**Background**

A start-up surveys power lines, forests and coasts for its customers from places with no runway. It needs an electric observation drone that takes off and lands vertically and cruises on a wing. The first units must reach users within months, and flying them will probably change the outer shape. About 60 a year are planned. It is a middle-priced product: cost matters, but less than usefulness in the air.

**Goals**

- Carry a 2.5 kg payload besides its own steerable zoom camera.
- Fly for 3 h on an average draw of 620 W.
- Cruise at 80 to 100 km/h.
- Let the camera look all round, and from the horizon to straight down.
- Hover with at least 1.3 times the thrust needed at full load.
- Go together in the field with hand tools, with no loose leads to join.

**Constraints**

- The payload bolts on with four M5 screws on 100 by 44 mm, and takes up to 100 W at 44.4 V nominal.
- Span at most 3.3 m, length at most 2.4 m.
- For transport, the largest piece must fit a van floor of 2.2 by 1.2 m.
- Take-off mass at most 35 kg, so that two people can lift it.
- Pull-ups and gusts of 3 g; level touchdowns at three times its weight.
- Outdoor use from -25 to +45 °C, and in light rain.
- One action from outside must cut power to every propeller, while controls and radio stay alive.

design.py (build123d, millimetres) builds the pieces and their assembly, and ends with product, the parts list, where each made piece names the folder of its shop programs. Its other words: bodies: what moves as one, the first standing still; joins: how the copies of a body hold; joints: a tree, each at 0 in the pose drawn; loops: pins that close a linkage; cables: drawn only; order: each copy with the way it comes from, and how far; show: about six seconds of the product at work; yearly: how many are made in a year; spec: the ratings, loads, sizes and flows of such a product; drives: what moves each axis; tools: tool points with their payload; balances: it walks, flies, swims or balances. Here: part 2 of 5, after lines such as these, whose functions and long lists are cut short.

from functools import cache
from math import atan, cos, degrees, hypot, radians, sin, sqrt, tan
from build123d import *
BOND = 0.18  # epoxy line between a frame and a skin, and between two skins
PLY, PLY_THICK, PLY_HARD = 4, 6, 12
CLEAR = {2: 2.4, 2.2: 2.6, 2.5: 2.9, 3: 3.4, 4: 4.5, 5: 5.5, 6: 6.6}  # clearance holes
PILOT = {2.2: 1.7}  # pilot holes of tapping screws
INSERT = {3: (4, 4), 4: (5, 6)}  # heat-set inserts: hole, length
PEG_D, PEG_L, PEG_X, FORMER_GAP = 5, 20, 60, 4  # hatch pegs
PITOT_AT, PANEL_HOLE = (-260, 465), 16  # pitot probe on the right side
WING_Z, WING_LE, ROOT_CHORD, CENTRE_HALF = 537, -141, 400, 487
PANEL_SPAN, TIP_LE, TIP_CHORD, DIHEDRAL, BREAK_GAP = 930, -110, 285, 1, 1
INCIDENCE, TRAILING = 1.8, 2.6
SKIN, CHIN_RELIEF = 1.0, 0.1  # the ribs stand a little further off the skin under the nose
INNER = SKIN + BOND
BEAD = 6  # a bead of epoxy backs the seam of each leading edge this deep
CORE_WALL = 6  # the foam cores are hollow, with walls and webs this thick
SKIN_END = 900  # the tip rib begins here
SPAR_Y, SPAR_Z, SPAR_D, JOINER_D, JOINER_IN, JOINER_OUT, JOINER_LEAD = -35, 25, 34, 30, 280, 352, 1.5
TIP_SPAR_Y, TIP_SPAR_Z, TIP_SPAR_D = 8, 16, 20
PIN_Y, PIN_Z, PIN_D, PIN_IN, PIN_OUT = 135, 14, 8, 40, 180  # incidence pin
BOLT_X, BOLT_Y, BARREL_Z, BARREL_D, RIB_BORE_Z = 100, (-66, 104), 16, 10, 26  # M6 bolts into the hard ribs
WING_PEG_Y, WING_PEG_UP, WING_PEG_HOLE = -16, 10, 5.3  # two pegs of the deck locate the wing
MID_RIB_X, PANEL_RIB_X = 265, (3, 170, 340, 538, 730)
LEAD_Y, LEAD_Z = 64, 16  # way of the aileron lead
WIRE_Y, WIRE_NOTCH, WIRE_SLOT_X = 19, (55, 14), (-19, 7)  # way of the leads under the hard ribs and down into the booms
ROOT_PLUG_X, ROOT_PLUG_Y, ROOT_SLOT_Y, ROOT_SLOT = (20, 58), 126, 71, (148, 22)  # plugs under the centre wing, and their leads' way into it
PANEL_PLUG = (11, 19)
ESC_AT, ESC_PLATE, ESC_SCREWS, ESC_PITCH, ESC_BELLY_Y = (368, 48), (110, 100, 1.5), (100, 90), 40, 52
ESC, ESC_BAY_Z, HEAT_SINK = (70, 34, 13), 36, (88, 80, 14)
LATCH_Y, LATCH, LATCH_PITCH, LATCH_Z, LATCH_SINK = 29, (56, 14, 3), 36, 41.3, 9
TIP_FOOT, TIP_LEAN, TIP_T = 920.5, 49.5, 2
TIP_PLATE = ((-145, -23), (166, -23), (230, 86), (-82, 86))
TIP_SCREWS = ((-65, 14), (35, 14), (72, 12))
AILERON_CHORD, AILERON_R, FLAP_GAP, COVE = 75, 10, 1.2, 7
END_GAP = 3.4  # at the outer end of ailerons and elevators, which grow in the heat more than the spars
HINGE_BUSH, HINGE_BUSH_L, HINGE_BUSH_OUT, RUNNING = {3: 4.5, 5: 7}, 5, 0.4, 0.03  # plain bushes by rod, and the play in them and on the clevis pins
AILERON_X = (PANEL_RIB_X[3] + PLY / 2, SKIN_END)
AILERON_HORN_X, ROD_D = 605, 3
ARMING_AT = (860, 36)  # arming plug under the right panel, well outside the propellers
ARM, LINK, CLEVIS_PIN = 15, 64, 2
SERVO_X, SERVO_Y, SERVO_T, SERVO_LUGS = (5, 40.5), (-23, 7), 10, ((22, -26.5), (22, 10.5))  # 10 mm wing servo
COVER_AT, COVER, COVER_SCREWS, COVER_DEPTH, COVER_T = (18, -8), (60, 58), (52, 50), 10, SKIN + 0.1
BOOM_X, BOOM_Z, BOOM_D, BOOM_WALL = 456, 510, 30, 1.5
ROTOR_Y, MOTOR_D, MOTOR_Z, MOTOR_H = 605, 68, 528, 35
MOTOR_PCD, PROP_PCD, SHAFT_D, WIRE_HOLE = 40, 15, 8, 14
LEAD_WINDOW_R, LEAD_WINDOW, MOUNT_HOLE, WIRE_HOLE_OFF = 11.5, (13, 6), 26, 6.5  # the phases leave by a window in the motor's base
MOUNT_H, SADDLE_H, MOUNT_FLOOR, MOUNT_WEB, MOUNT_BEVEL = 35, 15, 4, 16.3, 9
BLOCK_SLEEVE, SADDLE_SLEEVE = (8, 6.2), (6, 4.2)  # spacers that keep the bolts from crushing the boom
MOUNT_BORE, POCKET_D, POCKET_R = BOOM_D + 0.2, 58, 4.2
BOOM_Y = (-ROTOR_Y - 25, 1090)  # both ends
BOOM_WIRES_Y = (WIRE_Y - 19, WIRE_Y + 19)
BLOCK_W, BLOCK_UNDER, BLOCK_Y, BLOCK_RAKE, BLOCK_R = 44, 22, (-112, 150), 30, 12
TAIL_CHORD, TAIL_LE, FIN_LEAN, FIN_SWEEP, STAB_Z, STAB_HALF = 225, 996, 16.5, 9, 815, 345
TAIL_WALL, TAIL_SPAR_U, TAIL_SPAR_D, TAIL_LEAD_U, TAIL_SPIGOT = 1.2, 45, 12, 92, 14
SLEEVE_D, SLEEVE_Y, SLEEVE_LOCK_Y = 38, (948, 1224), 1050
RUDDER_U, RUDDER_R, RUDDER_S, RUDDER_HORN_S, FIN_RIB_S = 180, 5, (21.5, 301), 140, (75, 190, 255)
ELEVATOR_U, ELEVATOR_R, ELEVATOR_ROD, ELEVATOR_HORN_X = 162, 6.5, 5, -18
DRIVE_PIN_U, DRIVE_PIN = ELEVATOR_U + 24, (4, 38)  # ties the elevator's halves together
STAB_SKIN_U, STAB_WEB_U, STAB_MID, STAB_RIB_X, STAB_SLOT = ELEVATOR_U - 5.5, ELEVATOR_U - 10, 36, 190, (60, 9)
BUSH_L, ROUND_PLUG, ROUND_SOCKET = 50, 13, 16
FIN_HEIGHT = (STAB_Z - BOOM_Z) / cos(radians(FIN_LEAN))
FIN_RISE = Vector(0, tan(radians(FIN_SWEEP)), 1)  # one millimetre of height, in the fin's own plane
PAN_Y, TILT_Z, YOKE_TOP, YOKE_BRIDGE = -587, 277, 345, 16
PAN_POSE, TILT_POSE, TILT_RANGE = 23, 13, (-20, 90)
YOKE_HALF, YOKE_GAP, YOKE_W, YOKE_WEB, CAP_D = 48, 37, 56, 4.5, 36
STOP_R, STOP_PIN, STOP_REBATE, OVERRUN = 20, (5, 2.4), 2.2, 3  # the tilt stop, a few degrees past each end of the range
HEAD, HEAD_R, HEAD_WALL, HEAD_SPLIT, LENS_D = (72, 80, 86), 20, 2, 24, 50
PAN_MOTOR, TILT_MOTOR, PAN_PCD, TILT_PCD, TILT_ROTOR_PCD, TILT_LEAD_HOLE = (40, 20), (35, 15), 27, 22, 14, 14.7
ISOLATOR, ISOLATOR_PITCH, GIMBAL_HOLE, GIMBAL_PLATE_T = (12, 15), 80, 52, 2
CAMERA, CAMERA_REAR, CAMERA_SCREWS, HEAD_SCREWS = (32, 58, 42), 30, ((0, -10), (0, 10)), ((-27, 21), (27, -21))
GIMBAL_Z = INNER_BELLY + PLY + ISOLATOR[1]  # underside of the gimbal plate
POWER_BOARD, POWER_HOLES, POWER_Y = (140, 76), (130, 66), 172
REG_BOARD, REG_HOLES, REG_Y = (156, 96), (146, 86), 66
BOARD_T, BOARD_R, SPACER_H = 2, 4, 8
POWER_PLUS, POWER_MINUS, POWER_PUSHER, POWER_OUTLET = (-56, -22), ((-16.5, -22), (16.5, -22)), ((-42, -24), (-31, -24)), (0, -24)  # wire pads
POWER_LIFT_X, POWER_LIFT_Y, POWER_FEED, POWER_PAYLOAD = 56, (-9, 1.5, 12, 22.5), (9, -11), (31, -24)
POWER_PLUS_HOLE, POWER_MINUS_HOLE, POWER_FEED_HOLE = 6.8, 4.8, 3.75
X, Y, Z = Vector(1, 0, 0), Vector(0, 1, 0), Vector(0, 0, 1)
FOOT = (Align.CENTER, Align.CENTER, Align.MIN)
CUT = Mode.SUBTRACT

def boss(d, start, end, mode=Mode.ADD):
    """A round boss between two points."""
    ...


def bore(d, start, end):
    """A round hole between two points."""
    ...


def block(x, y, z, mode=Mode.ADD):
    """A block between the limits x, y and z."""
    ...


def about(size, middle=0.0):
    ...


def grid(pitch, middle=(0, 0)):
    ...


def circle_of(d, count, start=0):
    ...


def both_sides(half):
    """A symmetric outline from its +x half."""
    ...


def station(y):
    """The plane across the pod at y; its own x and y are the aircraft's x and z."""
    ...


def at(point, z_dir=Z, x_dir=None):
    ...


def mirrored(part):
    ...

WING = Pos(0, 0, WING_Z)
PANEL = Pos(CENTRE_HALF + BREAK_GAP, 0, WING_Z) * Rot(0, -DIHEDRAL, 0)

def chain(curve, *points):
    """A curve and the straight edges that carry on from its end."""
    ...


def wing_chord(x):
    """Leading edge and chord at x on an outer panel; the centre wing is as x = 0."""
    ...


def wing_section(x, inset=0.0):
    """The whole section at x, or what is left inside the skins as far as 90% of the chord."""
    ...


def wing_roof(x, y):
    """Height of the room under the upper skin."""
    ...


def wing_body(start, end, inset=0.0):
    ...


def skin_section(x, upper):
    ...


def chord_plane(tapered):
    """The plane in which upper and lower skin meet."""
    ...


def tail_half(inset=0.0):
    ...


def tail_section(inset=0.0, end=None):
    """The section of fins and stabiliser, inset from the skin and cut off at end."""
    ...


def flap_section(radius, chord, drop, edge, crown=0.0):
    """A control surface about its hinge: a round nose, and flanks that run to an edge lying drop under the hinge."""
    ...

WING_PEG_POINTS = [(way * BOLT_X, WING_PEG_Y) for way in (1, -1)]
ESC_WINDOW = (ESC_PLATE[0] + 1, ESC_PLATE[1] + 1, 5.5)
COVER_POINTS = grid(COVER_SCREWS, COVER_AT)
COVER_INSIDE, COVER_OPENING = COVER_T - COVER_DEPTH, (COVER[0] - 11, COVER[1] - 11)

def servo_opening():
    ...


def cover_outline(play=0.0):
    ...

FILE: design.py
def servo_bay(place):
    """Cuts the seat of a servo cover into a printed pad."""
    extrude(place * Pos(0, 0, COVER_INSIDE) * cover_outline(0.3), -5, mode=CUT)
    extrude(place * Pos(0, 0, COVER_INSIDE) * servo_opening(), SERVO_T / 2 + 1 - COVER_INSIDE, mode=CUT)
    with Locations(*[place * Pos(x, y, COVER_INSIDE) for x, y in COVER_POINTS]):
        Cylinder(PILOT[2.2] / 2, 8, align=FOOT, mode=CUT)


def servo_pad(place):
    return Solid.extrude((place * Pos(0, 0, -COVER_DEPTH - 3) * cover_outline(2.5)).face(), Plane(place).z_dir * (COVER_DEPTH - 0.5))


def horn(hinge, radius):
    """Adds a control horn as long as the servo's arm; hinge is its place, with y aft and z into the surface."""
    side = Plane(hinge * Plane.YZ.location)
    with BuildSketch() as blank:
        Polygon((1, 1.5 - radius), (-2.4, 0.6 - ARM), (2.3, -ARM - 1), (4.2, -ARM + 3.5), (18, 3 - radius), (18, 0), (3, 0), align=None)
        with Locations((0, -ARM)):
            Circle(2.5)
            Circle(CLEVIS_PIN / 2, mode=CUT)  # reamed
    extrude(side.offset(-1) * blank.sketch, 2, dir=side.z_dir)


# ---------------------------------------------------------------- wing
LATCH_X, LATCH_SEAT = CENTRE_HALF + 0.25, PLY_THICK + 0.35
LATCH_SEATS = [Pos(LATCH_X + way * LATCH_SEAT, LATCH_Y, LATCH_Z) * Rot(0, 0, 90 - 90 * way) for way in (-1, 1)]  # in the centre wing and in the panel
AILERON_SLACK_X = 460
AILERON_WAY = Vector(PANEL_SPAN, sum(wing_chord(PANEL_SPAN)) - sum(wing_chord(0))).normalized()


def aileron_hinge(x):
    return Vector(x, sum(wing_chord(x)) - AILERON_CHORD, AILERON_R)


AILERON_HORN = at(aileron_hinge(AILERON_HORN_X), Z, AILERON_WAY)
AILERON_SERVO = AILERON_HORN * Pos(0, -LINK, 0)


def aileron_bay(start=AILERON_X[0], end=SKIN_END + 70):
    """Plan of the cut-out for the aileron."""
    front = [aileron_hinge(x) - Vector(0, COVE, AILERON_R) for x in (start, end)]
    with BuildSketch() as bay:
        Polygon(*front, front[1] + Y * 100, front[0] + Y * 100, align=None)
        fillet(bay.vertices().group_by(Axis.X)[0].sort_by(Axis.Y)[0], 3.2)
    return bay.sketch


def latch_notch(x):
    with BuildSketch() as notch:
        with Locations((x, LATCH_Y + LATCH_Z * -tan(radians(INCIDENCE)))):
            RectangleRounded(LATCH[0] + 1.6, LATCH[1] + 1.4, 3.7)
    return notch.sketch


def skin_blank(start, end, upper, tapered):
    blank = Solid.make_loft([Plane.YZ.offset(x) * skin_section(x * tapered, upper) for x in (start, end)], True)
    return blank.split(chord_plane(tapered).offset(BOND / 2 if upper else -BOND / 2), Keep.TOP if upper else Keep.BOTTOM)


def upper_cuts(tapered):
    """What the router takes out of an upper skin, drawn in the plane on which the skin lies."""
    plane = chord_plane(tapered)
    return [latch_notch(0), aileron_bay(AILERON_X[0] + 0.1)] if tapered else [latch_notch(way * LATCH_X) for way in (1, -1)], plane


def make_upper_skin(tapered):
    cuts, plane = upper_cuts(tapered)
    with BuildPart() as skin:
        add(skin_blank(*((0, SKIN_END) if tapered else about(2 * CENTRE_HALF)), True, tapered))
        for cut in cuts:
            extrude(plane.offset(-2) * cut, 50, dir=plane.z_dir, mode=CUT)
    return skin.part


def lower_cuts(tapered):
    with BuildSketch() as cuts:
        if tapered:
            add(aileron_bay())
            add(Pos(0, 0, -AILERON_R) * AILERON_SERVO * Pos(-2 * COVER_AT[0], 0) * cover_outline(0.4))
        else:
            with Locations(ESC_AT, (-ESC_AT[0], ESC_AT[1])):
                RectangleRounded(*ESC_WINDOW)
            with Locations(*[(way * (BOOM_X + sum(WIRE_SLOT_X) / 2), WIRE_Y) for way in (1, -1)]):
                RectangleRounded(WIRE_SLOT_X[1] - WIRE_SLOT_X[0], WIRE_NOTCH[0], 3.2)
            with Locations((0, ROOT_SLOT_Y)):
                RectangleRounded(*ROOT_SLOT, 6)
    return cuts.sketch


SKIN_BOLT_POINTS = [*((way * x, y) for way in (1, -1) for x in (BOLT_X, BOOM_X) for y in BOLT_Y), *WING_PEG_POINTS]


def make_lower_skin(tapered):
    with BuildPart() as skin:
        add(skin_blank(*((0, SKIN_END) if tapered else about(2 * CENTRE_HALF)), False, tapered))
        extrude(Plane.XY.offset(-1) * lower_cuts(tapered), 8, dir=Z, mode=CUT)
        if not tapered:
            with Locations(*SKIN_BOLT_POINTS):
                Hole(CLEAR[6] / 2, 3)
    return skin.part


def make_armed_skin(skin):
    """The right lower skin: the left one mirrored, with the arming socket's hole."""
    x, y = ARMING_AT
    with BuildPart() as armed:
        add(mirrored(skin))
        bore(PANEL_HOLE, (-x, y, -1), (-x, y, SKIN + 1))
    return armed.part


def rib_window(x, start, end, web=5):
    """A lightening hole between two stations, as high as the rib allows."""
    roof = [wing_roof(x, y) - web for y in (start, end)]
    with BuildSketch() as window:
        Polygon((start, INNER + web), (end, INNER + web), (end, roof[1]), (start, roof[0]), align=None)
        fillet(window.vertices(), min(5, (min(roof) - INNER - web) / 2.6))
    return window.sketch


def latch_seat():
    with BuildSketch() as notch:
        with Locations((LATCH_Y, LATCH_Z - 0.2)):
            Rectangle(LATCH[1] + 1, 10, align=(Align.CENTER, Align.MIN))
    return notch.sketch


def behind_bead(x):
    """The section inside the skins at x, less the bead in its nose."""
    return Face(wing_section(x, INNER)).split(Plane.YZ.offset(wing_chord(x)[0] + BEAD), Keep.TOP)


CENTRE_WINDOWS = {"hard": [(-122, -80), (60, 90), (148, 195)], "end": [(-122, -60), (-10, 12), (85, 122), (148, 195)], "plain": [(-122, -60), (-10, 95), (105, 195)]}
PANEL_WINDOWS = [[(-122, -60), (85, 122), (148, 195)], [(-116, -60), (28, 122), (148, 185)], [(-110, -60), (28, 100), (108, 172)], [(-102, -12), (28, 112)], [(-96, -12), (28, 92)]]
CENTRE_RIB_T = {"hard": PLY_HARD, "end": PLY_THICK, "plain": PLY}


def make_centre_rib(kind):
    """A "hard" rib takes the bolts of pod or boom, an "end" rib the outer panel's plug; the others are "plain"."""
    with BuildPart() as rib:
        with BuildSketch(Plane.YZ):
            add(behind_bead(0))
            for start, end in CENTRE_WINDOWS[kind]:
                add(rib_window(0, start, end), mode=CUT)
            with Locations((SPAR_Y, SPAR_Z)):
                Circle(SPAR_D / 2 + 0.1, mode=CUT)
            if kind != "plain":
                with Locations((PIN_Y, PIN_Z)):
                    Circle(PIN_D / 2 + 0.1, mode=CUT)
                add(latch_seat(), mode=CUT)
            if kind == "end":
                with Locations((LEAD_Y, LEAD_Z)):
                    Rectangle(PANEL_PLUG[1] + 0.3, PANEL_PLUG[0] + 0.3, mode=CUT)
            if kind == "hard":
                with Locations(*[(y, BARREL_Z) for y in BOLT_Y]):
                    Circle(BARREL_D / 2 + 0.1, mode=CUT)
                with Locations((WIRE_Y, 0)):
                    RectangleRounded(WIRE_NOTCH[0], 2 * WIRE_NOTCH[1], 3, mode=CUT)
        extrude(amount=CENTRE_RIB_T[kind] / 2, both=True)
        if kind == "hard":
            for y in BOLT_Y:
                bore(CLEAR[6], (0, y, 0), (0, y, RIB_BORE_Z))
            bore(WING_PEG_HOLE, (0, WING_PEG_Y, 0), (0, WING_PEG_Y, WING_PEG_UP + 2))
    return rib.part


def level_hole(x, z):
    """Height in a panel's rib at x of a tube that lies level at z in the centre wing."""
    return z - (x + BREAK_GAP) * tan(radians(DIHEDRAL))


def aileron_spar_y(x):
    """Rear face of the spar that closes the aileron's bay."""
    return aileron_hinge(x).Y - AILERON_R - 1.2


def make_panel_rib(number):
    x, thickness = PANEL_RIB_X[number], PLY_THICK if number == 0 else PLY
    small = x + thickness / 2
    with BuildPart() as rib:
        with BuildSketch(Plane.YZ):
            add(behind_bead(small))
            for start, end in PANEL_WINDOWS[number]:
                add(rib_window(small, start, end), mode=CUT)
            with Locations((TIP_SPAR_Y, TIP_SPAR_Z)):
                Circle(TIP_SPAR_D / 2 + 0.1, mode=CUT)
            for y, z, d, reach in ((SPAR_Y, SPAR_Z, JOINER_D, JOINER_OUT), (PIN_Y, PIN_Z, PIN_D, PIN_OUT)):
                if x < reach:
                    with Locations((y, level_hole(x, z))):
                        Circle(d / 2 + 0.15, mode=CUT)
            if number == 0:
                add(latch_seat(), mode=CUT)
                with Locations((LEAD_Y, level_hole(x, LEAD_Z))):
                    Rectangle(PANEL_PLUG[1] + 0.3, PANEL_PLUG[0] + 0.4, mode=CUT)
            if number == 3:
                with Locations((aileron_hinge(x).Y, AILERON_R)):
                    Circle(ROD_D / 2 + 0.25, mode=CUT)
            if number == 4:
                with Locations((aileron_spar_y(small) - PLY - BOND, 0)):
                    Rectangle(200, 80, align=(Align.MIN, Align.CENTER), mode=CUT)
        extrude(amount=thickness / 2, both=True)
    return rib.part


TIP_SPIGOT_X = SKIN_END - 12
AILERON_SPAR_X = (AILERON_X[0] + 0.5, TIP_SPIGOT_X - 0.6)


def make_aileron_spar():
    length = (AILERON_SPAR_X[1] - AILERON_SPAR_X[0]) / AILERON_WAY.X
    root, tip = (wing_roof(x, aileron_spar_y(x)) for x in AILERON_SPAR_X)
    with BuildPart() as spar:
        with BuildSketch(Plane.XZ):
            Polygon((0, SKIN), (length, SKIN), (length, tip), (0, root), align=None)
        extrude(amount=PLY / 2, both=True)
    return spar.part


def make_latch_block():
    with BuildPart() as seat:
        block((0, 17), about(LATCH[1] - 1), (-11, 0))
        block((0, 3), about(20), (-18, -2))
        bore(INSERT[4][0], (LATCH_PITCH / 2 - LATCH_SEAT, 0, 0), (LATCH_PITCH / 2 - LATCH_SEAT, 0, -11))
    return seat.part


def make_latch_plate():
    with BuildPart() as plate:
        with BuildSketch():
            RectangleRounded(*LATCH[:2], 3)
        extrude(amount=LATCH[2])
        with Locations(*[(x, 0, LATCH[2]) for x in about(LATCH_PITCH)]):
            CounterSinkHole(CLEAR[4] / 2, LATCH_SINK / 2, counter_sink_angle=90)
    return plate.part


TIP = Plane((TIP_FOOT, 0, 0), Y, (cos(radians(TIP_LEAN + DIHEDRAL)), 0, -sin(radians(TIP_LEAN + DIHEDRAL))))


def make_tip_rib():
    reach, spigot = SKIN_END + 75, TIP_SPIGOT_X
    with BuildPart() as room:
        add(wing_body(spigot - 2, reach, INNER + 1.3))
        split(bisect_by=TIP.offset(-1.6), keep=Keep.BOTTOM)
        split(bisect_by=station(aileron_spar_y(SKIN_END) - 8), keep=Keep.TOP)
        boss(TIP_SPAR_D + 3.4, (spigot, TIP_SPAR_Y, TIP_SPAR_Z), (reach, TIP_SPAR_Y, TIP_SPAR_Z), CUT)
        block((spigot, reach), about(1.6, TIP_SPAR_Y), (0, 40), CUT)
        for u, v in TIP_SCREWS:
            boss(9, TIP.from_local_coords((u, v, 0)), TIP.from_local_coords((u, v, -8)), CUT)
    with BuildPart() as rib:
        add(wing_body(spigot, SKIN_END + 1, INNER))
        extrude(Plane.XY.offset(-1) * aileron_bay(), 40, dir=Z, mode=CUT)
        block((spigot - 1, SKIN_END + 2), (aileron_spar_y(SKIN_END), 200), (0, 40), CUT)
        add(wing_body(SKIN_END + 0.1, reach))
        split(bisect_by=TIP, keep=Keep.BOTTOM)
        add(room.part, mode=CUT)
        bore(TIP_SPAR_D + 0.3, (spigot - 1, TIP_SPAR_Y, TIP_SPAR_Z), (SKIN_END + 5, TIP_SPAR_Y, TIP_SPAR_Z))
        bore(ROD_D + 0.2, aileron_hinge(SKIN_END - 2), aileron_hinge(reach))
        for u, v in TIP_SCREWS:
            bore(INSERT[3][0], TIP.from_local_coords((u, v, 1)), TIP.from_local_coords((u, v, -6)))
    return rib.part


def make_tip_plate():
    with BuildPart() as plate:
        with BuildSketch() as blank:
            Polygon(*TIP_PLATE, align=None)
            fillet(blank.vertices(), 3)
            with Locations(*TIP_SCREWS):
                Circle(CLEAR[3] / 2, mode=CUT)
        extrude(amount=TIP_T / 2, both=True)
    return plate.part


def wing_filling(tapered, keep):
    """The room inside the skins, ahead of the bead's rear face or behind it."""
    sweep = (TIP_LE - WING_LE) / PANEL_SPAN * tapered
    room = wing_body(0, TIP_SPIGOT_X - BOND, INNER) if tapered else Solid.extrude(Plane.YZ.offset(-CENTRE_HALF) * Face(wing_section(0, INNER)), X * 2 * CENTRE_HALF)
    return room.split(Plane((0, WING_LE + BEAD, 0), z_dir=(-sweep, 1, 0)), keep)


def make_wing_bead(tapered):
    with BuildPart() as bead:
        add(wing_filling(tapered, Keep.BOTTOM))
    return bead.part


def core_hollow(x):
    """The room between the walls of a core at x."""
    le, chord = wing_chord(x)
    roof = Edge.make_spline([(y, wing_roof(x, y) - CORE_WALL) for y in (le + chord * s / 100 for s in (8, 15, 30, 45, 60, 78))])
    return Wire(chain(roof, *(((roof @ end).X, INNER + CORE_WALL) for end in (1, 0)), roof @ 0))


def core_blank(start, end, tapered, webs, lead_way=None):
    """Adds the core of the bay between two ribs' faces; webs are the bands in y that stay solid, and over a lead way the cells' floor is raised."""
    add(wing_filling(tapered, Keep.TOP))
    block((start + BOND, end - BOND), about(2 * ROOT_CHORD), about(ROOT_CHORD), Mode.INTERSECT)
    if webs:
        with BuildPart() as cells:
            add(Solid.make_loft([Plane.YZ.offset(x) * core_hollow(x * tapered) for x in (start, end)], True))
            for web in webs:
                block((start - 1, end + 1), web, about(ROOT_CHORD), CUT)
            if lead_way:
                block((start - 1, end + 1), lead_way, (0, WIRE_NOTCH[1] + CORE_WALL), CUT)
        add(cells.part, mode=CUT)


def latch_room(place):
    """Takes a latch block and the end of its plate out of a core, which seals the latch's notch from below."""
    for size, corner in (((17.2, LATCH[1] - 0.6, 12), (0, 0.3 - LATCH[1] / 2, -11.2)), ((3.2, 20.4, 16.4), (0, -10.2, -18.2)), ((23, LATCH[1] + 1, 8), (0, -0.5 - LATCH[1] / 2, -0.2))):
        add(place * Solid.make_box(*size, Plane(Vector(corner) - X * 0.5)), mode=CUT)
        add(place * Solid.make_box(*size, Plane(corner)), mode=CUT)


def bays(stations, thicknesses):
    """The rooms between neighbouring ribs."""
    faces = [about(thickness, x) for x, thickness in zip(stations, thicknesses)]
    return [(a[1], b[0]) for a, b in zip(faces, faces[1:])]


CENTRE_BAYS = bays((-BOLT_X, BOLT_X, MID_RIB_X, BOOM_X, CENTRE_HALF - PLY_THICK / 2), (PLY_HARD, PLY_HARD, PLY, PLY_HARD, PLY_THICK))
PANEL_BAYS = bays((*PANEL_RIB_X, TIP_SPIGOT_X), (PLY_THICK, PLY, PLY, PLY, PLY, 0))
SPAR_WEB, TIP_SPAR_WEB, PIN_WEB = (about(d + 2 * CORE_WALL, y) for d, y in ((SPAR_D, SPAR_Y), (TIP_SPAR_D, TIP_SPAR_Y), (PIN_D, PIN_Y)))
FRONT_WEB, MIDDLE_WEB, REAR_WEB = (about(CORE_WALL, y) for y in (-50, 55, 109))
CENTRE_WEBS = [[SPAR_WEB, *(about(CORE_WALL, y) for y in (35, 85, PIN_Y))], [SPAR_WEB, MIDDLE_WEB, REAR_WEB], [(SPAR_WEB[0], 114)], []]
PANEL_WEBS = [[(SPAR_WEB[0], MIDDLE_WEB[1]), PIN_WEB], [(SPAR_WEB[0], TIP_SPAR_WEB[1]), (76, 82), PIN_WEB], *[[FRONT_WEB, TIP_SPAR_WEB, MIDDLE_WEB, REAR_WEB]] * 3]


def make_centre_core(bay):  # threaded on the spar, it also spaces the ribs
    inner, outer = CENTRE_BAYS[0][1], CENTRE_BAYS[2][1]
    front, rear = about(ESC_PLATE[1] + 20, ESC_AT[1])
    notch = about(WIRE_NOTCH[0], WIRE_Y)
    with BuildPart() as core:
        core_blank(*CENTRE_BAYS[bay], False, CENTRE_WEBS[bay], (SPAR_Y, CENTRE_WEBS[bay][-2][1]) if bay < 2 else None)
        bore(SPAR_D + 0.2, (-CENTRE_HALF, SPAR_Y, SPAR_Z), (CENTRE_HALF, SPAR_Y, SPAR_Z))
        if bay == 0:  # way of the leads from the root to the controllers
            block(about(2 * inner), (notch[0], ROOT_SLOT_Y + ROOT_SLOT[1] / 2), (0, WIRE_NOTCH[1]), CUT)
        elif bay == 1:
            with BuildSketch():
                Polygon((inner, notch[0]), (MID_RIB_X, notch[0]), (MID_RIB_X, rear - 12), (MID_RIB_X - 25, rear - 12), (inner + 30, notch[1]), (inner, notch[1]), align=None)
            extrude(amount=WIRE_NOTCH[1], mode=CUT)
        elif bay == 2:
            with BuildSketch(Plane.YZ.offset(MID_RIB_X)):  # controller bay
                Polygon((front, 0), (rear, 0), (rear, ESC_BAY_Z - 10), (rear - 30, ESC_BAY_Z), (front, ESC_BAY_Z), align=None)
            extrude(amount=outer - MID_RIB_X, mode=CUT)
            block((MID_RIB_X, MID_RIB_X + 44), about(72, ESC_AT[1] - 2), (0, 50), CUT)  # the leads' slack lies here
        else:
            block((outer, CENTRE_HALF), about(PANEL_PLUG[1] + 9, LEAD_Y + 4), about(PANEL_PLUG[0] + 1, LEAD_Z), CUT)
            bore(PIN_D + 0.4, (outer, PIN_Y, PIN_Z), (CENTRE_HALF, PIN_Y, PIN_Z))
            latch_room(LATCH_SEATS[0])
    return core.part


def make_panel_core(bay):  # the servo's lead and its slack lie in a cell
    spar = [(x, aileron_spar_y(x) - PLY - BOND) for x in (PANEL_RIB_X[3], SKIN_END)]
    with BuildPart() as core:
        core_blank(*PANEL_BAYS[bay], True, PANEL_WEBS[bay])
        bore(TIP_SPAR_D + 0.2, (0, TIP_SPAR_Y, TIP_SPAR_Z), (SKIN_END, TIP_SPAR_Y, TIP_SPAR_Z))
        if bay < 3:
            for y, z, d, reach in ((SPAR_Y, SPAR_Z, JOINER_D, JOINER_OUT + 2), (PIN_Y, PIN_Z, PIN_D, PIN_OUT + 2)):
                bore(d + 0.2, (0, y, level_hole(0, z)), (reach, y, level_hole(reach, z)))
        else:
            with BuildSketch():
                Polygon(*spar, *((x, y + 150) for x, y in spar[::-1]), align=None)
            extrude(amount=50, mode=CUT)
        if bay == 0:
            block((0, 20), about(PANEL_PLUG[1] + 1, LEAD_Y), about(PANEL_PLUG[0] + 2, LEAD_Z), CUT)
            latch_room(PANEL.inverse() * WING * LATCH_SEATS[1])
        if bay == 4:  # room for the arming socket, which only the right panel has
            bore(PANEL_HOLE + 2, (*ARMING_AT, 0), (*ARMING_AT, 25))
        if bay == 3:
            add(AILERON_SERVO * Pos(-COVER_AT[0], COVER_AT[1], 0) * Solid.make_box(COVER[0] + 36, COVER[1] + 14, 20, Plane((-COVER[0] / 2 - 29, -COVER[1] / 2 - 7, -12))), mode=CUT)
    return core.part


def flap(section, room, plane, way, length, rod, ribs, lever=None):
    """Adds a hollow printed control surface: section on the plane, drawn along the hinge; a bush in each end carries it on the rod."""
    start, run = plane.origin, way / abs(way.dot(plane.z_dir))
    extrude(plane * section, length * run.length, dir=way)
    cells = [0, *ribs, length]
    for a, b in zip(cells, cells[1:]):
        extrude(Pos(run * (a + (2 if a == 0 else 0.6))) * (plane * room), (b - a - (2.6 if a == 0 or b == length else 1.2)) * run.length, dir=way, mode=CUT)
    for end, inward in ((start, run), (start + run * length, -run)):  # thrust collars, with the bushes' seats
        add(Solid.extrude(Pos(end - start - inward * 0.8) * (plane * Face(Wire.make_circle(HINGE_BUSH[rod] / 2 + 1.3))), inward * (HINGE_BUSH_L + 2)))
        bore(HINGE_BUSH[rod] + 0.1, end - inward * 3, end + inward.normalized() * (HINGE_BUSH_L - HINGE_BUSH_OUT))
    if lever:
        horn(*lever)
    bore(rod + 0.3, start - run * 3, start + run * (length + 3))
    drain = plane.x_dir * 11
    bore(4.5, start + drain - run * 3, start + drain + run * (length + 3))  # the powder leaves here


def make_aileron():
    start = AILERON_X[0] + FLAP_GAP
    drop = AILERON_R - TRAILING / 2
    section = flap_section(AILERON_R, AILERON_CHORD, drop, TRAILING, 0.6)
    room = flap_section(AILERON_R - 0.9, AILERON_CHORD - 2, drop - 0.2, 1, 0.6)
    with BuildPart() as aileron:
        flap(section, room, Plane(aileron_hinge(start), Y, X), AILERON_WAY, AILERON_X[1] - END_GAP - start, ROD_D,
             (AILERON_HORN_X - start, 165, 270), (AILERON_HORN, AILERON_R))
    return aileron.part


# ---------------------------------------------------------------- booms
WIRE_HOLES_Y = (-ROTOR_Y - WIRE_HOLE_OFF, *BOOM_WIRES_Y, ROTOR_Y + WIRE_HOLE_OFF)
BOOM_TOP_HOLES = [(y, WIRE_HOLE) for y in WIRE_HOLES_Y] + [(y, SADDLE_SLEEVE[0] + 0.1) for y in about(MOTOR_PCD, ROTOR_Y)]
BOOM_THROUGH_HOLES = [*((y, BLOCK_SLEEVE[0] + 0.1) for y in BOLT_Y), *((y, CLEAR[4]) for way in (1, -1) for y in about(MOTOR_PCD, way * ROTOR_Y)),
                      *((y, 3) for y in WIRE_HOLES_Y[::3])]  # the last two are drains
BLOCK_OVER, BLOCK_SEAT = WING_Z - BOOM_Z, 18


def make_boom():
    with BuildPart() as boom:
        with BuildSketch(station(BOOM_Y[1])):
            Circle(BOOM_D / 2)
            Circle(BOOM_D / 2 - BOOM_WALL, mode=CUT)
        extrude(amount=BOOM_Y[1] - BOOM_Y[0])
        for y, d in BOOM_TOP_HOLES:
            bore(d, (0, y, 0), (0, y, BOOM_D))
        for y, d in BOOM_THROUGH_HOLES:
            bore(d, (0, y, -BOOM_D), (0, y, BOOM_D))
        bore(CLEAR[4], (-BOOM_D, SLEEVE_LOCK_Y, 0), (BOOM_D, SLEEVE_LOCK_Y, 0))
    return boom.part


def make_boom_block():
    front, rear = BLOCK_Y
    with BuildPart() as saddle:
        for y, inset, mode in ((BLOCK_Y, 0, Mode.ADD), ((BOLT_Y[0] + 10, BOLT_Y[1] - 10), 2, CUT)):
            with BuildSketch(station(y[1])) as section:
                with Locations((0, (BLOCK_OVER - BLOCK_UNDER - inset) / 2)):
                    Rectangle(BLOCK_W - 2 * inset, BLOCK_OVER + BLOCK_UNDER - 3 * inset)
                fillet(section.vertices().group_by(Axis.Y)[0], BLOCK_R - inset)
            extrude(amount=y[1] - y[0], mode=mode)
        with BuildSketch(Plane.YZ):
            Polygon((front, BLOCK_OVER), (front + BLOCK_RAKE, -BLOCK_UNDER), (front, -BLOCK_UNDER), align=None)
            Polygon((rear, BLOCK_OVER), (rear, -BLOCK_UNDER), (rear - BLOCK_RAKE, -BLOCK_UNDER), align=None)
        extrude(amount=BLOCK_W, both=True, mode=CUT)
        bore(BOOM_D + 0.3, (0, front - 1, 0), (0, rear + 1, 0))
        chamfer([e for e in saddle.edges(Select.LAST).filter_by(GeomType.ELLIPSE) if e.is_closed], 0.8)
        for y in ((front + 12, BOLT_Y[0] - 10), (BOLT_Y[1] + 10, rear - 12)):  # pockets
            block(about(BLOCK_W - 5), y, (BOOM_D / 2 + 2, BLOCK_OVER), CUT)
        block(about(2 * WIRE_SLOT_X[1] + 8), about(WIRE_NOTCH[0], WIRE_Y), (0, BLOCK_OVER), CUT)
        for y in BOLT_Y:
            bore(BLOCK_SLEEVE[0] + 0.2, (0, y, -BLOCK_UNDER), (0, y, BLOCK_OVER))
            bore(13, (0, y, -BLOCK_UNDER - 1), (0, y, -BLOCK_SEAT))
    return saddle.part


def mount_pockets():
    """The two pockets beside the boom, in plan."""
    with BuildSketch() as pockets:
        Circle(POCKET_D / 2)
        Rectangle(2 * MOUNT_WEB, POCKET_D + 2, mode=CUT)
        fillet(pockets.vertices(), POCKET_R)
    return pockets.sketch


def make_motor_mount(front):
    """The front mount caps the boom; the rear one is a saddle on it. The motor's face is z = 0."""
    height, axis = MOUNT_H if front else SADDLE_H, BOOM_Z - MOTOR_Z
    with BuildPart() as mount:
        with BuildSketch():
            Circle(MOTOR_D / 2)
        extrude(amount=-height)
        if front:
            chamfer(mount.edges().sort_by(Axis.Z)[0], MOUNT_BEVEL)
        extrude(Plane.XY.offset(-MOUNT_FLOOR) * mount_pockets(), -height, mode=CUT)
        bore(MOUNT_BORE, (0, BOOM_Y[0] + ROTOR_Y - 0.3 if front else -MOTOR_D, axis), (0, MOTOR_D, axis))
        bore(MOUNT_HOLE, (0, 0, 0), (0, 0, -height))
        with Locations(*circle_of(MOTOR_PCD, 4)):
            Hole(CLEAR[4] / 2)
    return mount.part


BUSH_D, BUSH_FLAT = BOOM_D - 2 * BOOM_WALL - 0.3, BOOM_D / 2 - BOOM_WALL - 0.7


def make_boom_bush():  # carries the tail's plug and lock screw
    lock = SLEEVE_LOCK_Y - BOOM_Y[1]
    with BuildPart() as bush:
        boss(BUSH_D, (0, 0, 0), (0, -BUSH_L, 0))
        chamfer(bush.edges().filter_by(GeomType.CIRCLE), 0.6)
        bore(BUSH_D - 4, (0, -16, 0), (0, lock + 6, 0))
        bore(ROUND_PLUG + 0.2, (0, 1, 0), (0, -17, 0))
        bore(9, (0, 0, 0), (0, -BUSH_L - 1, 0))
        bore(7, (-BUSH_FLAT, lock, 0), (-BOOM_D, lock, 0))
        bore(INSERT[4][0], (0, lock, 0), (-BOOM_D, lock, 0))
    return bush.part


# ---------------------------------------------------------------- tail
FIN_WAY = FIN_RISE.normalized()
FIN_CUT = Plane((0, 0, 0), Y, Z)  # sections along the air stream, square to the fin
RUDDER_HORN = at(FIN_RISE * RUDDER_HORN_S + Y * RUDDER_U, X, -FIN_WAY)
RUDDER_LINK = RUDDER_HORN * Pos(0, -LINK, 0)
RUDDER_SERVO = RUDDER_LINK * Rot(2.7, 0, 0)  # the cover lies flush with the skin
ELEVATOR_HORN = Pos(ELEVATOR_HORN_X, ELEVATOR_U, 0)
ELEVATOR_LINK = ELEVATOR_HORN * Pos(0, -LINK, 0)
ELEVATOR_SERVO = ELEVATOR_LINK * Rot(1.5, 0, 0)
FIN_CORNER, SPANWISE = FIN_RISE * FIN_HEIGHT, X.rotate(Axis.Y, FIN_LEAN)  # the stabiliser runs on from this corner, against this direction
CORNER_X, STAB_ROD_HALF = BOOM_X - FIN_HEIGHT * sin(radians(FIN_LEAN)), STAB_HALF + 9

SLEEVE_MOUTH, SLEEVE_TAIL, BOOM_END, LOCK_U = (y - TAIL_LE for y in (*SLEEVE_Y, BOOM_Y[1], SLEEVE_LOCK_Y))
LOCK_SEAT = SLEEVE_D / 2 - 1
RUDDER_ROD_S = (12, FIN_HEIGHT - 1)


def fin_point(s, u):
    """A point in the fin's middle plane, at the height s and u behind its leading edge."""
    return FIN_RISE * s + Y * u


def stub_point(x, u):
    """A point of the stabiliser's chord plane, x from the aircraft's middle, as the fin sees it."""
    return FIN_CORNER + SPANWISE * (x - CORNER_X) + Y * u


def stub_prism(section, start, end):
    return Solid.extrude(Plane(stub_point(start, 0), Y, SPANWISE) * section, SPANWISE * (end - start))


def make_fin():
    spigot, mitre = STAB_HALF - TAIL_SPIGOT, Plane(FIN_CORNER, Y, Z - SPANWISE)
    with BuildPart() as room:
        add(Solid.extrude(Pos(fin_point(SLEEVE_D / 2 + 1, 0)) * (FIN_CUT * tail_section(TAIL_WALL, RUDDER_U - 8)), FIN_RISE * (FIN_HEIGHT - SLEEVE_D / 2 - 13)))
        add(stub_prism(tail_section(INNER + 1.3, STAB_WEB_U - 12), spigot - 1, CORNER_X + 3))
        boss(16, fin_point(FIN_HEIGHT - 20, TAIL_LEAD_U), fin_point(FIN_HEIGHT - 3, TAIL_LEAD_U))
        boss(TAIL_SPAR_D + 3.4, stub_point(spigot - 2, TAIL_SPAR_U), stub_point(CORNER_X + 20, TAIL_SPAR_U), CUT)
        add(Solid.extrude(FIN_CUT * Pos(TAIL_SPAR_U, 0) * Face.make_rect(1.2, 40), FIN_RISE * (FIN_HEIGHT - 5)), mode=CUT)
        with BuildSketch(FIN_CUT, mode=Mode.PRIVATE) as rib:
            with Locations((TAIL_CHORD / 2, 0)):
                Rectangle(TAIL_CHORD + 4, 40)
            for u, length in ((26, 22), (TAIL_LEAD_U, 60), (146, 22)):
                with Locations((u, 0)):
                    SlotOverall(length, 11 if u == TAIL_LEAD_U else 8, mode=CUT)
        for s in FIN_RIB_S:
            extrude(Pos(fin_point(s, 0)) * rib.sketch, 1, dir=FIN_WAY, mode=CUT)
        add(servo_pad(RUDDER_SERVO), mode=CUT)
    with BuildPart() as fin:
        add(Solid.extrude(Pos(fin_point(2, 0)) * (FIN_CUT * tail_section()), FIN_RISE * (FIN_HEIGHT + 20)).split(mitre, Keep.BOTTOM))
        add(stub_prism(tail_section(), STAB_HALF + 0.1, CORNER_X + 20).split(mitre, Keep.TOP))
        add(stub_prism(tail_section(INNER, STAB_WEB_U - 4), spigot, STAB_HALF + 1))
        with BuildSketch():  # sleeve
            with BuildLine():
                Polyline((0, SLEEVE_TAIL + SLEEVE_D / 2), (0, SLEEVE_MOUTH), (SLEEVE_D / 2 - 1, SLEEVE_MOUTH), (SLEEVE_D / 2, SLEEVE_MOUTH + 1), (SLEEVE_D / 2, SLEEVE_TAIL))
                RadiusArc((SLEEVE_D / 2, SLEEVE_TAIL), (0, SLEEVE_TAIL + SLEEVE_D / 2), -SLEEVE_D / 2)
            make_face()
        revolve(axis=Axis.Y)
        add(room.part, mode=CUT)
        with BuildSketch():  # seats of boom and socket
            Polygon((0, SLEEVE_MOUTH), (BOOM_D / 2 + 1, SLEEVE_MOUTH), (BOOM_D / 2 + 0.2, SLEEVE_MOUTH + 1), (BOOM_D / 2 + 0.2, BOOM_END + 0.2), (ROUND_SOCKET / 2 + 0.1, BOOM_END + 0.2),
                    (ROUND_SOCKET / 2 + 0.1, BOOM_END + 8), (SLEEVE_D / 2 - 1.5, BOOM_END + 8), (SLEEVE_D / 2 - 1.5, SLEEVE_TAIL), (SLEEVE_D / 2 - 8, SLEEVE_TAIL + 12), (0, SLEEVE_TAIL + 16), align=None)
        revolve(axis=Axis.Y, mode=CUT)
        bore(12, fin_point(10, BOOM_END + 38), fin_point(30, BOOM_END + 38))
        bore(CLEAR[4], Y * LOCK_U, Y * LOCK_U - SPANWISE * SLEEVE_D)
        bore(8.4, Y * LOCK_U - SPANWISE * LOCK_SEAT, Y * LOCK_U - SPANWISE * SLEEVE_D)
        with BuildSketch(FIN_CUT, mode=Mode.PRIVATE) as bay:
            with Locations((RUDDER_U, 0)):
                Circle(RUDDER_R + 0.7)
            with Locations((RUDDER_U - 4, 0)):
                Rectangle(70, 30, align=(Align.MIN, Align.CENTER))
        extrude(Pos(fin_point(RUDDER_S[0], 0)) * bay.sketch, (RUDDER_S[1] - RUDDER_S[0]) * FIN_RISE.length, dir=FIN_WAY, mode=CUT)
        bore(ROD_D + 0.2, fin_point(RUDDER_ROD_S[0], RUDDER_U), fin_point(FIN_HEIGHT + 20, RUDDER_U))
        servo_bay(RUDDER_SERVO)
        bore(TAIL_SPAR_D + 0.3, stub_point(spigot - 1, TAIL_SPAR_U), stub_point(STAB_ROD_HALF + 1, TAIL_SPAR_U))
        bore(ELEVATOR_ROD + 0.3, stub_point(STAB_HALF, ELEVATOR_U), stub_point(STAB_ROD_HALF + 1, ELEVATOR_U))
        bore(6, stub_point(CORNER_X - 2, 13) - Z * 2, stub_point(CORNER_X + 20, 13) + Z * 3)  # vent at the corner
        bore(6, fin_point(FIN_HEIGHT - 20, 20), fin_point(FIN_HEIGHT - 4, 20))
    return fin.part


def make_rudder():
    start, length = RUDDER_S[0] + FLAP_GAP, RUDDER_S[1] - RUDDER_S[0] - 2 * FLAP_GAP
    chord = TAIL_CHORD - RUDDER_U
    with BuildPart() as rudder:
        flap(flap_section(RUDDER_R, chord, 0, 1.4), flap_section(RUDDER_R - 0.9, chord - 10, 0, 1.4),
             Plane(fin_point(start, RUDDER_U), Y, Z), FIN_WAY, length, ROD_D, (RUDDER_HORN_S - start, 200), (RUDDER_HORN, RUDDER_R))
    return rudder.part


ELEVATOR_X = (3 + FLAP_GAP, STAB_HALF - END_GAP)


def make_elevator(with_horn):
    chord = TAIL_CHORD - ELEVATOR_U
    with BuildPart() as elevator:
        flap(flap_section(ELEVATOR_R, chord, 0, 1.4), flap_section(ELEVATOR_R - 0.9, chord - 11, 0, 1.4),
             Plane((-ELEVATOR_X[1] if with_horn else ELEVATOR_X[0], ELEVATOR_U, 0), Y, X), X, ELEVATOR_X[1] - ELEVATOR_X[0], ELEVATOR_ROD,
             (110, 220, ELEVATOR_X[1] + ELEVATOR_HORN_X) if with_horn else (110, 220), (ELEVATOR_HORN, ELEVATOR_R) if with_horn else None)
        way = -1 if with_horn else 1  # seat of the drive pin
        boss(DRIVE_PIN[0] + 3.6, (way * ELEVATOR_X[0], DRIVE_PIN_U, 0), (way * (DRIVE_PIN[1] / 2 + 2), DRIVE_PIN_U, 0))
        bore(DRIVE_PIN[0] + 0.2, (0, DRIVE_PIN_U, 0), (way * (DRIVE_PIN[1] / 2 + 0.5), DRIVE_PIN_U, 0))
    return elevator.part


def make_stab_skin(length):
    outer, inner = (tail_half(inset).split(Plane.YZ.offset(STAB_SKIN_U), Keep.BOTTOM) for inset in (0, SKIN))
    with BuildPart() as skin:
        with BuildSketch(Plane.YZ):
            add(Face(Wire([outer, Edge.make_line(outer @ 1, inner @ 1), inner, Edge.make_line(inner @ 0, outer @ 0)])))
        extrude(amount=length / 2, both=True)
        split(bisect_by=Plane.XY.offset(BOND / 2))
    return skin.part


def stab_filling(keep):
    """The section inside the skins and ahead of the web, in front of the bead's rear face or behind it."""
    return tail_section(INNER, STAB_WEB_U - PLY / 2 - BOND).split(Plane.YZ.offset(BEAD), keep)


def make_stab_rib():
    with BuildPart() as rib:
        with BuildSketch(Plane.YZ):
            add(stab_filling(Keep.TOP))
            with Locations((TAIL_SPAR_U, 0)):
                Circle(TAIL_SPAR_D / 2 + 0.1, mode=CUT)
            with Locations((TAIL_LEAD_U, 0)):
                SlotOverall(*STAB_SLOT, mode=CUT)
        extrude(amount=PLY / 2, both=True)
    return rib.part


STAB_LEDGE = 8
STAB_WEB_X = (STAB_MID + STAB_LEDGE + BOND, STAB_HALF - 0.5)
STAB_CORE_X = (STAB_WEB_X[0], STAB_HALF - TAIL_SPIGOT - BOND)


def make_stab_web():
    with BuildPart() as web:
        with BuildSketch(Plane.XZ):
            Rectangle(STAB_WEB_X[1] - STAB_WEB_X[0], 12)
        extrude(amount=PLY / 2, both=True)
    return web.part


def make_stab_bead():
    with BuildPart() as bead:
        extrude(Plane.YZ.offset(STAB_CORE_X[0]) * stab_filling(Keep.BOTTOM), STAB_CORE_X[1] - STAB_CORE_X[0], dir=X)
    return bead.part


def make_stab_core(outer):
    start, end = (STAB_RIB_X + PLY / 2 + BOND, STAB_CORE_X[1]) if outer else (STAB_CORE_X[0], STAB_RIB_X - PLY / 2 - BOND)
    with BuildPart() as core:
        extrude(Plane.YZ.offset(start) * stab_filling(Keep.TOP), end - start, dir=X)
        for u, d in ((TAIL_SPAR_U, TAIL_SPAR_D + 0.2), (TAIL_LEAD_U, 8)):
            bore(d, (start, u, 0), (end, u, 0))
        if not outer:
            block((start, start + 70), (TAIL_LEAD_U - 6, TAIL_LEAD_U + 46), about(9), CUT)  # the lead's slack lies here
    return core.part


def make_stab_centre():  # carries the elevator's servo and middle bearing
    wide = STAB_MID + STAB_LEDGE
    with BuildPart() as room:
        extrude(Plane.YZ.offset(-wide + 2) * tail_section(INNER + 1.2, STAB_WEB_U - 2), 2 * wide - 4, dir=X)
        block(about(2 * wide - 12), (12, STAB_WEB_U - 10), (0, 20))
        add(servo_pad(ELEVATOR_SERVO), mode=CUT)
    with BuildPart() as centre:
        extrude(Plane.YZ.offset(-STAB_MID + 0.1) * tail_section(0, STAB_SKIN_U), 2 * STAB_MID - 0.2, dir=X)
        split(bisect_by=Plane.XY.offset(-BOND), keep=Keep.BOTTOM)
        extrude(Plane.YZ.offset(-wide) * tail_section(INNER, STAB_WEB_U + PLY / 2), 2 * wide, dir=X)
        add(room.part, mode=CUT)
        bore(2 * ELEVATOR_R + 1.6, (-wide, ELEVATOR_U, 0), (wide, ELEVATOR_U, 0))
        block(about(6), (STAB_WEB_U, ELEVATOR_U), about(10))
        boss(10.6, (-3, ELEVATOR_U, 0), (3, ELEVATOR_U, 0))
        for u, d in ((ELEVATOR_U, ELEVATOR_ROD + 0.3), (TAIL_SPAR_U, TAIL_SPAR_D + 0.3)):
            bore(d, (-wide, u, 0), (wide, u, 0))
        bore(9, (wide - 4, TAIL_LEAD_U, 0), (wide, TAIL_LEAD_U, 0))
        servo_bay(ELEVATOR_SERVO)
    return centre.part


# ---------------------------------------------------------------- gimbal, about the tilt axis
NECK_TOP = GIMBAL_Z - PAN_MOTOR[1] - TILT_Z
BRIDGE_Z = (YOKE_TOP - YOKE_BRIDGE - TILT_Z, YOKE_TOP - TILT_Z)
WEB_X, CAP_X = YOKE_GAP + YOKE_WEB, YOKE_HALF - 0.7
ROTOR_X = YOKE_GAP - TILT_MOTOR[1]
TILT_POINTS, TILT_ROTOR_POINTS, PAN_POINTS = circle_of(TILT_PCD, 4, 45), circle_of(TILT_ROTOR_PCD, 4, 45), circle_of(PAN_PCD, 4, 45)
TILT_BEARING, LEAD_IN = (10, 19, 5), 0.5  # bearing 6800
STUB_D, STUB_FLANGE, STUB_BORE, STUB_PCD = 12.5, (30, 2), 7, 25
STUB_PILOT, STUB_PLAY = (TILT_BEARING[1] + 0.2, 4), 0.2  # the stub carries its bearing in through the yoke's bore, and its pilot centres it there
STUB_POINTS = circle_of(STUB_PCD, 4, 45)
STUB_SHOULDER, STUB_SEAT = WEB_X - HEAD[0] / 2, TILT_BEARING[0] + 0.01  # the seat is k5
STUB_TIP = STUB_SHOULDER + TILT_BEARING[2] + 1
STOP_HALF = (TILT_RANGE[1] - TILT_RANGE[0]) / 2 + OVERRUN + degrees(atan(STOP_PIN[0] / 2 / STOP_R))


def make_gimbal_plate():
    with BuildPart() as plate:
        with BuildSketch():
            RectangleRounded(ISOLATOR_PITCH + 14, ISOLATOR_PITCH + 14, 7)
            Circle(6.3, mode=CUT)
            with Locations(*PAN_POINTS):
                Circle(CLEAR[2.5] / 2, mode=CUT)
            with GridLocations(ISOLATOR_PITCH, ISOLATOR_PITCH, 2, 2):
                Circle(CLEAR[3] / 2, mode=CUT)
            with Locations((33, 0), (-33, 0)):
                SlotOverall(50, 16, rotation=90, mode=CUT)
        extrude(amount=GIMBAL_PLATE_T)
    return plate.part


def make_yoke():
    half, foot, stub_bore = YOKE_W / 2, -22, STUB_PILOT[0] + STUB_PLAY
    with BuildPart() as yoke:
        with BuildSketch(Plane.YZ):
            Polygon(*both_sides([(half - 13, foot), (half, foot + 13), (half, BRIDGE_Z[1] - 4), (half - 4, BRIDGE_Z[1])]), align=None)
        extrude(amount=YOKE_HALF, both=True)
        chamfer([e for face in yoke.faces().filter_by(Axis.X) for e in face.edges()], 3)
        block(about(2 * YOKE_GAP), about(2 * YOKE_W), (foot - 1, BRIDGE_Z[0]), CUT)
        boss(PAN_MOTOR[0] + 2, (0, 0, BRIDGE_Z[1]), (0, 0, NECK_TOP))
        block(about(2 * YOKE_HALF - 6), about(YOKE_W - 8), (BRIDGE_Z[0] + 2, BRIDGE_Z[1] - 2.5), CUT)  # cable ways
        bore(PAN_PCD + 8, (0, 0, BRIDGE_Z[0]), (0, 0, NECK_TOP - 3))
        for (x, y), d in (((0, 0), 8.2), *((point, CLEAR[2.5]) for point in PAN_POINTS)):
            bore(d, (x, y, BRIDGE_Z[1]), (x, y, NECK_TOP))
        for way in (1, -1):
            block((way * (YOKE_GAP + 2), way * (YOKE_HALF - 1.6)), about(YOKE_W - 12), (CAP_D / 2 + 2, BRIDGE_Z[0] + 8), CUT)
            block((way * WEB_X, way * (YOKE_HALF - 1.6)), about(10), (0, CAP_D), CUT)
            bore(CAP_D - 4, (way * WEB_X, 0, 0), (way * YOKE_HALF, 0, 0))
            bore(CAP_D + 0.3, (way * CAP_X, 0, 0), (way * YOKE_HALF, 0, 0))
        for way, middle, points, d in ((1, TILT_LEAD_HOLE, TILT_POINTS, CLEAR[2]), (-1, stub_bore, STUB_POINTS, PILOT[2.2])):  # motor side and stub side
            bore(middle, (way * YOKE_GAP, 0, 0), (way * WEB_X, 0, 0))
            for y, z in points:
                bore(d, (way * YOKE_GAP, y, z), (way * WEB_X, y, z))
        add(Solid.make_cone(stub_bore / 2 + LEAD_IN, stub_bore / 2, LEAD_IN, Plane.YZ.offset(-WEB_X)), mode=CUT)
        with BuildSketch(Plane.YZ.offset(-YOKE_GAP)):  # the head's stop pin runs in this rebate
            Polygon((0, 0), *(Vector(0, -YOKE_W).rotate(Axis.Z, angle) for angle in (-STOP_HALF, 0, STOP_HALF)), align=None)
            Circle(STOP_R - STOP_PIN[0] / 2 - 0.6, mode=CUT)
        extrude(amount=-STOP_REBATE, mode=CUT)
    return yoke.part


def make_yoke_cap():
    with BuildPart() as cap:
        with BuildSketch():
            Circle(CAP_D / 2)
        extrude(amount=2)
        chamfer(cap.edges().sort_by(Axis.Z)[-1], 0.8)
    return cap.part


def make_tilt_stub():
    shoulder, tip = STUB_SHOULDER, STUB_TIP
    with BuildPart() as stub:
        with BuildSketch(Plane.XZ):
            seat, pilot, step = STUB_SEAT / 2, STUB_PILOT[0] / 2, STUB_PILOT[1]
            Polygon((STUB_BORE / 2, -STUB_FLANGE[1]), (STUB_FLANGE[0] / 2, -STUB_FLANGE[1]), (STUB_FLANGE[0] / 2, 0),
                    (pilot, 0), (pilot, step - LEAD_IN), (pilot - LEAD_IN, step), (STUB_D / 2, step), (STUB_D / 2, shoulder),
                    (seat, shoulder), (seat, tip - LEAD_IN), (seat - LEAD_IN, tip), (STUB_BORE / 2, tip), align=None)
        revolve(axis=Axis.Z)
        with Locations(*STUB_POINTS):
            Hole(CLEAR[2.2] / 2)
    return stub.part


@cache
def head_shell():
    with BuildPart() as shell:
        for inset, mode in ((0, Mode.ADD), (HEAD_WALL, CUT)):
            with BuildPart(mode=mode) as lump:
                with BuildSketch(Plane.YZ):
                    RectangleRounded(HEAD[1] - 2 * inset, HEAD[2] - 2 * inset, HEAD_R - inset)
                extrude(amount=HEAD[0] / 2 - inset, both=True)
                fillet([e for face in lump.faces().filter_by(Axis.X) for e in face.edges()], 5 - inset)
    return shell.part


WINDOW, WINDOW_Y = (32, 2), 7 - HEAD[1] / 2
BEARING_SEAT, BEARING_BOSS = TILT_BEARING[1] + 0.04, 6  # the outer ring slides in until the stub's flange seats, and is bonded with epoxy


def make_head():
    half, front = HEAD[0] / 2, -HEAD[1] / 2
    with BuildPart() as head:
        add(head_shell())
        split(bisect_by=station(HEAD_SPLIT), keep=Keep.TOP)
        with BuildSketch():  # lens well
            Polygon((0, front + 1), (LENS_D / 2 + 1.5, front + 1.9), (WINDOW[0] / 2 + 3, WINDOW_Y + 4), (0, WINDOW_Y + 4), align=None)
        revolve(axis=Axis.Y)
        with BuildSketch():
            Polygon((0, front - 1), (LENS_D / 2, front - 1), (LENS_D / 2, front + 1.2), (LENS_D / 2 - 3, front + 2.8), (WINDOW[0] / 2 + 0.15, WINDOW_Y - 1),
                    (WINDOW[0] / 2 + 0.15, WINDOW_Y + WINDOW[1]), (WINDOW[0] / 2 - 2, WINDOW_Y + WINDOW[1]), (WINDOW[0] / 2 - 2, WINDOW_Y + 5), (0, WINDOW_Y + 5), align=None)
        revolve(axis=Axis.Y, mode=CUT)
        boss(TILT_MOTOR[0] + 6, (ROTOR_X - 2.5, 0, 0), (half - 1, 0, 0))  # motor well and bearing seat
        bore(TILT_MOTOR[0] + 2, (ROTOR_X, 0, 0), (half, 0, 0))
        for y, z in TILT_ROTOR_POINTS:
            bore(CLEAR[2], (ROTOR_X - 3, y, z), (ROTOR_X, y, z))
        boss(TILT_BEARING[1] + 6, (1 - half, 0, 0), (BEARING_BOSS - half, 0, 0))
        bore(BEARING_SEAT, (-half, 0, 0), (BEARING_BOSS - half, 0, 0))  # the rotor's screws and their driver pass here first
        add(Solid.make_cone(BEARING_SEAT / 2 + LEAD_IN, BEARING_SEAT / 2, LEAD_IN, Plane.YZ.offset(-half)), mode=CUT)
        pin = Vector(-half, 0, -STOP_R).rotate(Axis.X, -sum(TILT_RANGE) / 2)
        boss(STOP_PIN[0], pin, pin - X * STOP_PIN[1])
        for x, z in HEAD_SCREWS:
            block((x * 0.87, x * 1.28), (HEAD_SPLIT - 9, HEAD_SPLIT), about(7, z))
            bore(PILOT[2.2], (x, HEAD_SPLIT - 9, z), (x, HEAD_SPLIT, z))
    return head.part


def make_head_cover():
    rear = HEAD[1] / 2
    with BuildPart() as cover:
        add(head_shell())
        split(bisect_by=station(HEAD_SPLIT), keep=Keep.BOTTOM)
        for points, seat, d in ((HEAD_SCREWS, HEAD_SPLIT, CLEAR[2.2]), (CAMERA_SCREWS, CAMERA_REAR, CLEAR[2])):
            for x, z in points:
                boss(8, (x, seat, z), (x, rear - 1, z))
                bore(d, (x, seat, z), (x, rear, z))
                bore(5, (x, seat + 1.5, z), (x, rear + 1, z))
    return cover.part


# ---------------------------------------------------------------- boards
def make_board(size, *holes):
    with BuildPart() as board:
        with BuildSketch():
            RectangleRounded(*size, BOARD_R)
            for d, points in holes:
                with Locations(*points):
                    Circle(d / 2, mode=CUT)
        extrude(amount=BOARD_T)
    return board.part


def make_power_board():
    feeds = [POWER_FEED, *POWER_PUSHER, *((way * POWER_LIFT_X, y) for way in (1, -1) for y in POWER_LIFT_Y)]
    return make_board(POWER_BOARD, (3.2, grid(POWER_HOLES)), (POWER_PLUS_HOLE, [POWER_PLUS]), (POWER_MINUS_HOLE, POWER_MINUS), (POWER_FEED_HOLE, feeds))


def make_regulator_board():
    return make_board(REG_BOARD, (3.2, grid(REG_HOLES)))


# ---------------------------------------------------------------- bought parts
HEADS = {"cap": {4: (7, 4), 6: (10, 6)}, "button": {3: (5.7, 1.65), 4: (7.6, 2.2), 5: (9.5, 2.75)}, "pan": {2: (4, 1.6), 2.2: (4.2, 1.8), 2.5: (5, 2.1), 3: (5.6, 2.4)}}


@cache
def make_screw(kind, d, length):
    with BuildPart() as screw:
        with BuildSketch(Plane.XZ):
            if kind == "countersunk":
                head, top = [(d / 2, -0.62 * d), (1.12 * d, 0)], 0
            else:
                wide, top = HEADS[kind][d]
                head = [(d / 2, 0), (wide / 2, 0), *{"cap": [(wide / 2, 0.9 * top), (0.45 * wide, top)], "pan": [(wide / 2, 0.55 * top), (0.33 * wide, top)],
                                                      "button": [(wide / 2, 0.15 * top), (0.4 * wide, 0.65 * top), (0.27 * wide, top)]}[kind]]
            Polygon((0, -length), (0.38 * d, -length), (d / 2, 0.12 * d - length), *head, (0, top), align=None)
        revolve(axis=Axis.Z)
        with BuildSketch(Plane.XY.offset(top)):
            if kind == "pan":
                Rectangle(d, d / 4)
                Rectangle(d / 4, d)
            else:
                RegularPolygon((0.4 if kind == "cap" else 0.31) * d, 6, major_radius=False)
        extrude(amount=-0.35 * d, mode=CUT)
    return screw.part


@cache
def make_tube(outside, inside, start, end, lead=0):
    """Tubes, rods, washers, inserts and pins; lead chamfers the end at start."""
    with BuildPart() as tube:
        with BuildSketch(Plane.XY.offset(start)):
            Circle(outside / 2)
            if inside:
                Circle(inside / 2, mode=CUT)
        extrude(amount=end - start)
        if lead:
            chamfer(tube.faces().sort_by(Axis.Z)[0].outer_wire().edges(), lead)
    return tube.part


def make_insert(d):
    return make_tube(INSERT[d][0], d, -INSERT[d][1], 0)


def make_peg():
    with BuildPart() as peg:
        Cylinder(PEG_D / 2, PEG_L, align=FOOT)
        chamfer(peg.edges().sort_by(Axis.Z)[-1], 1.2)
    return peg.part
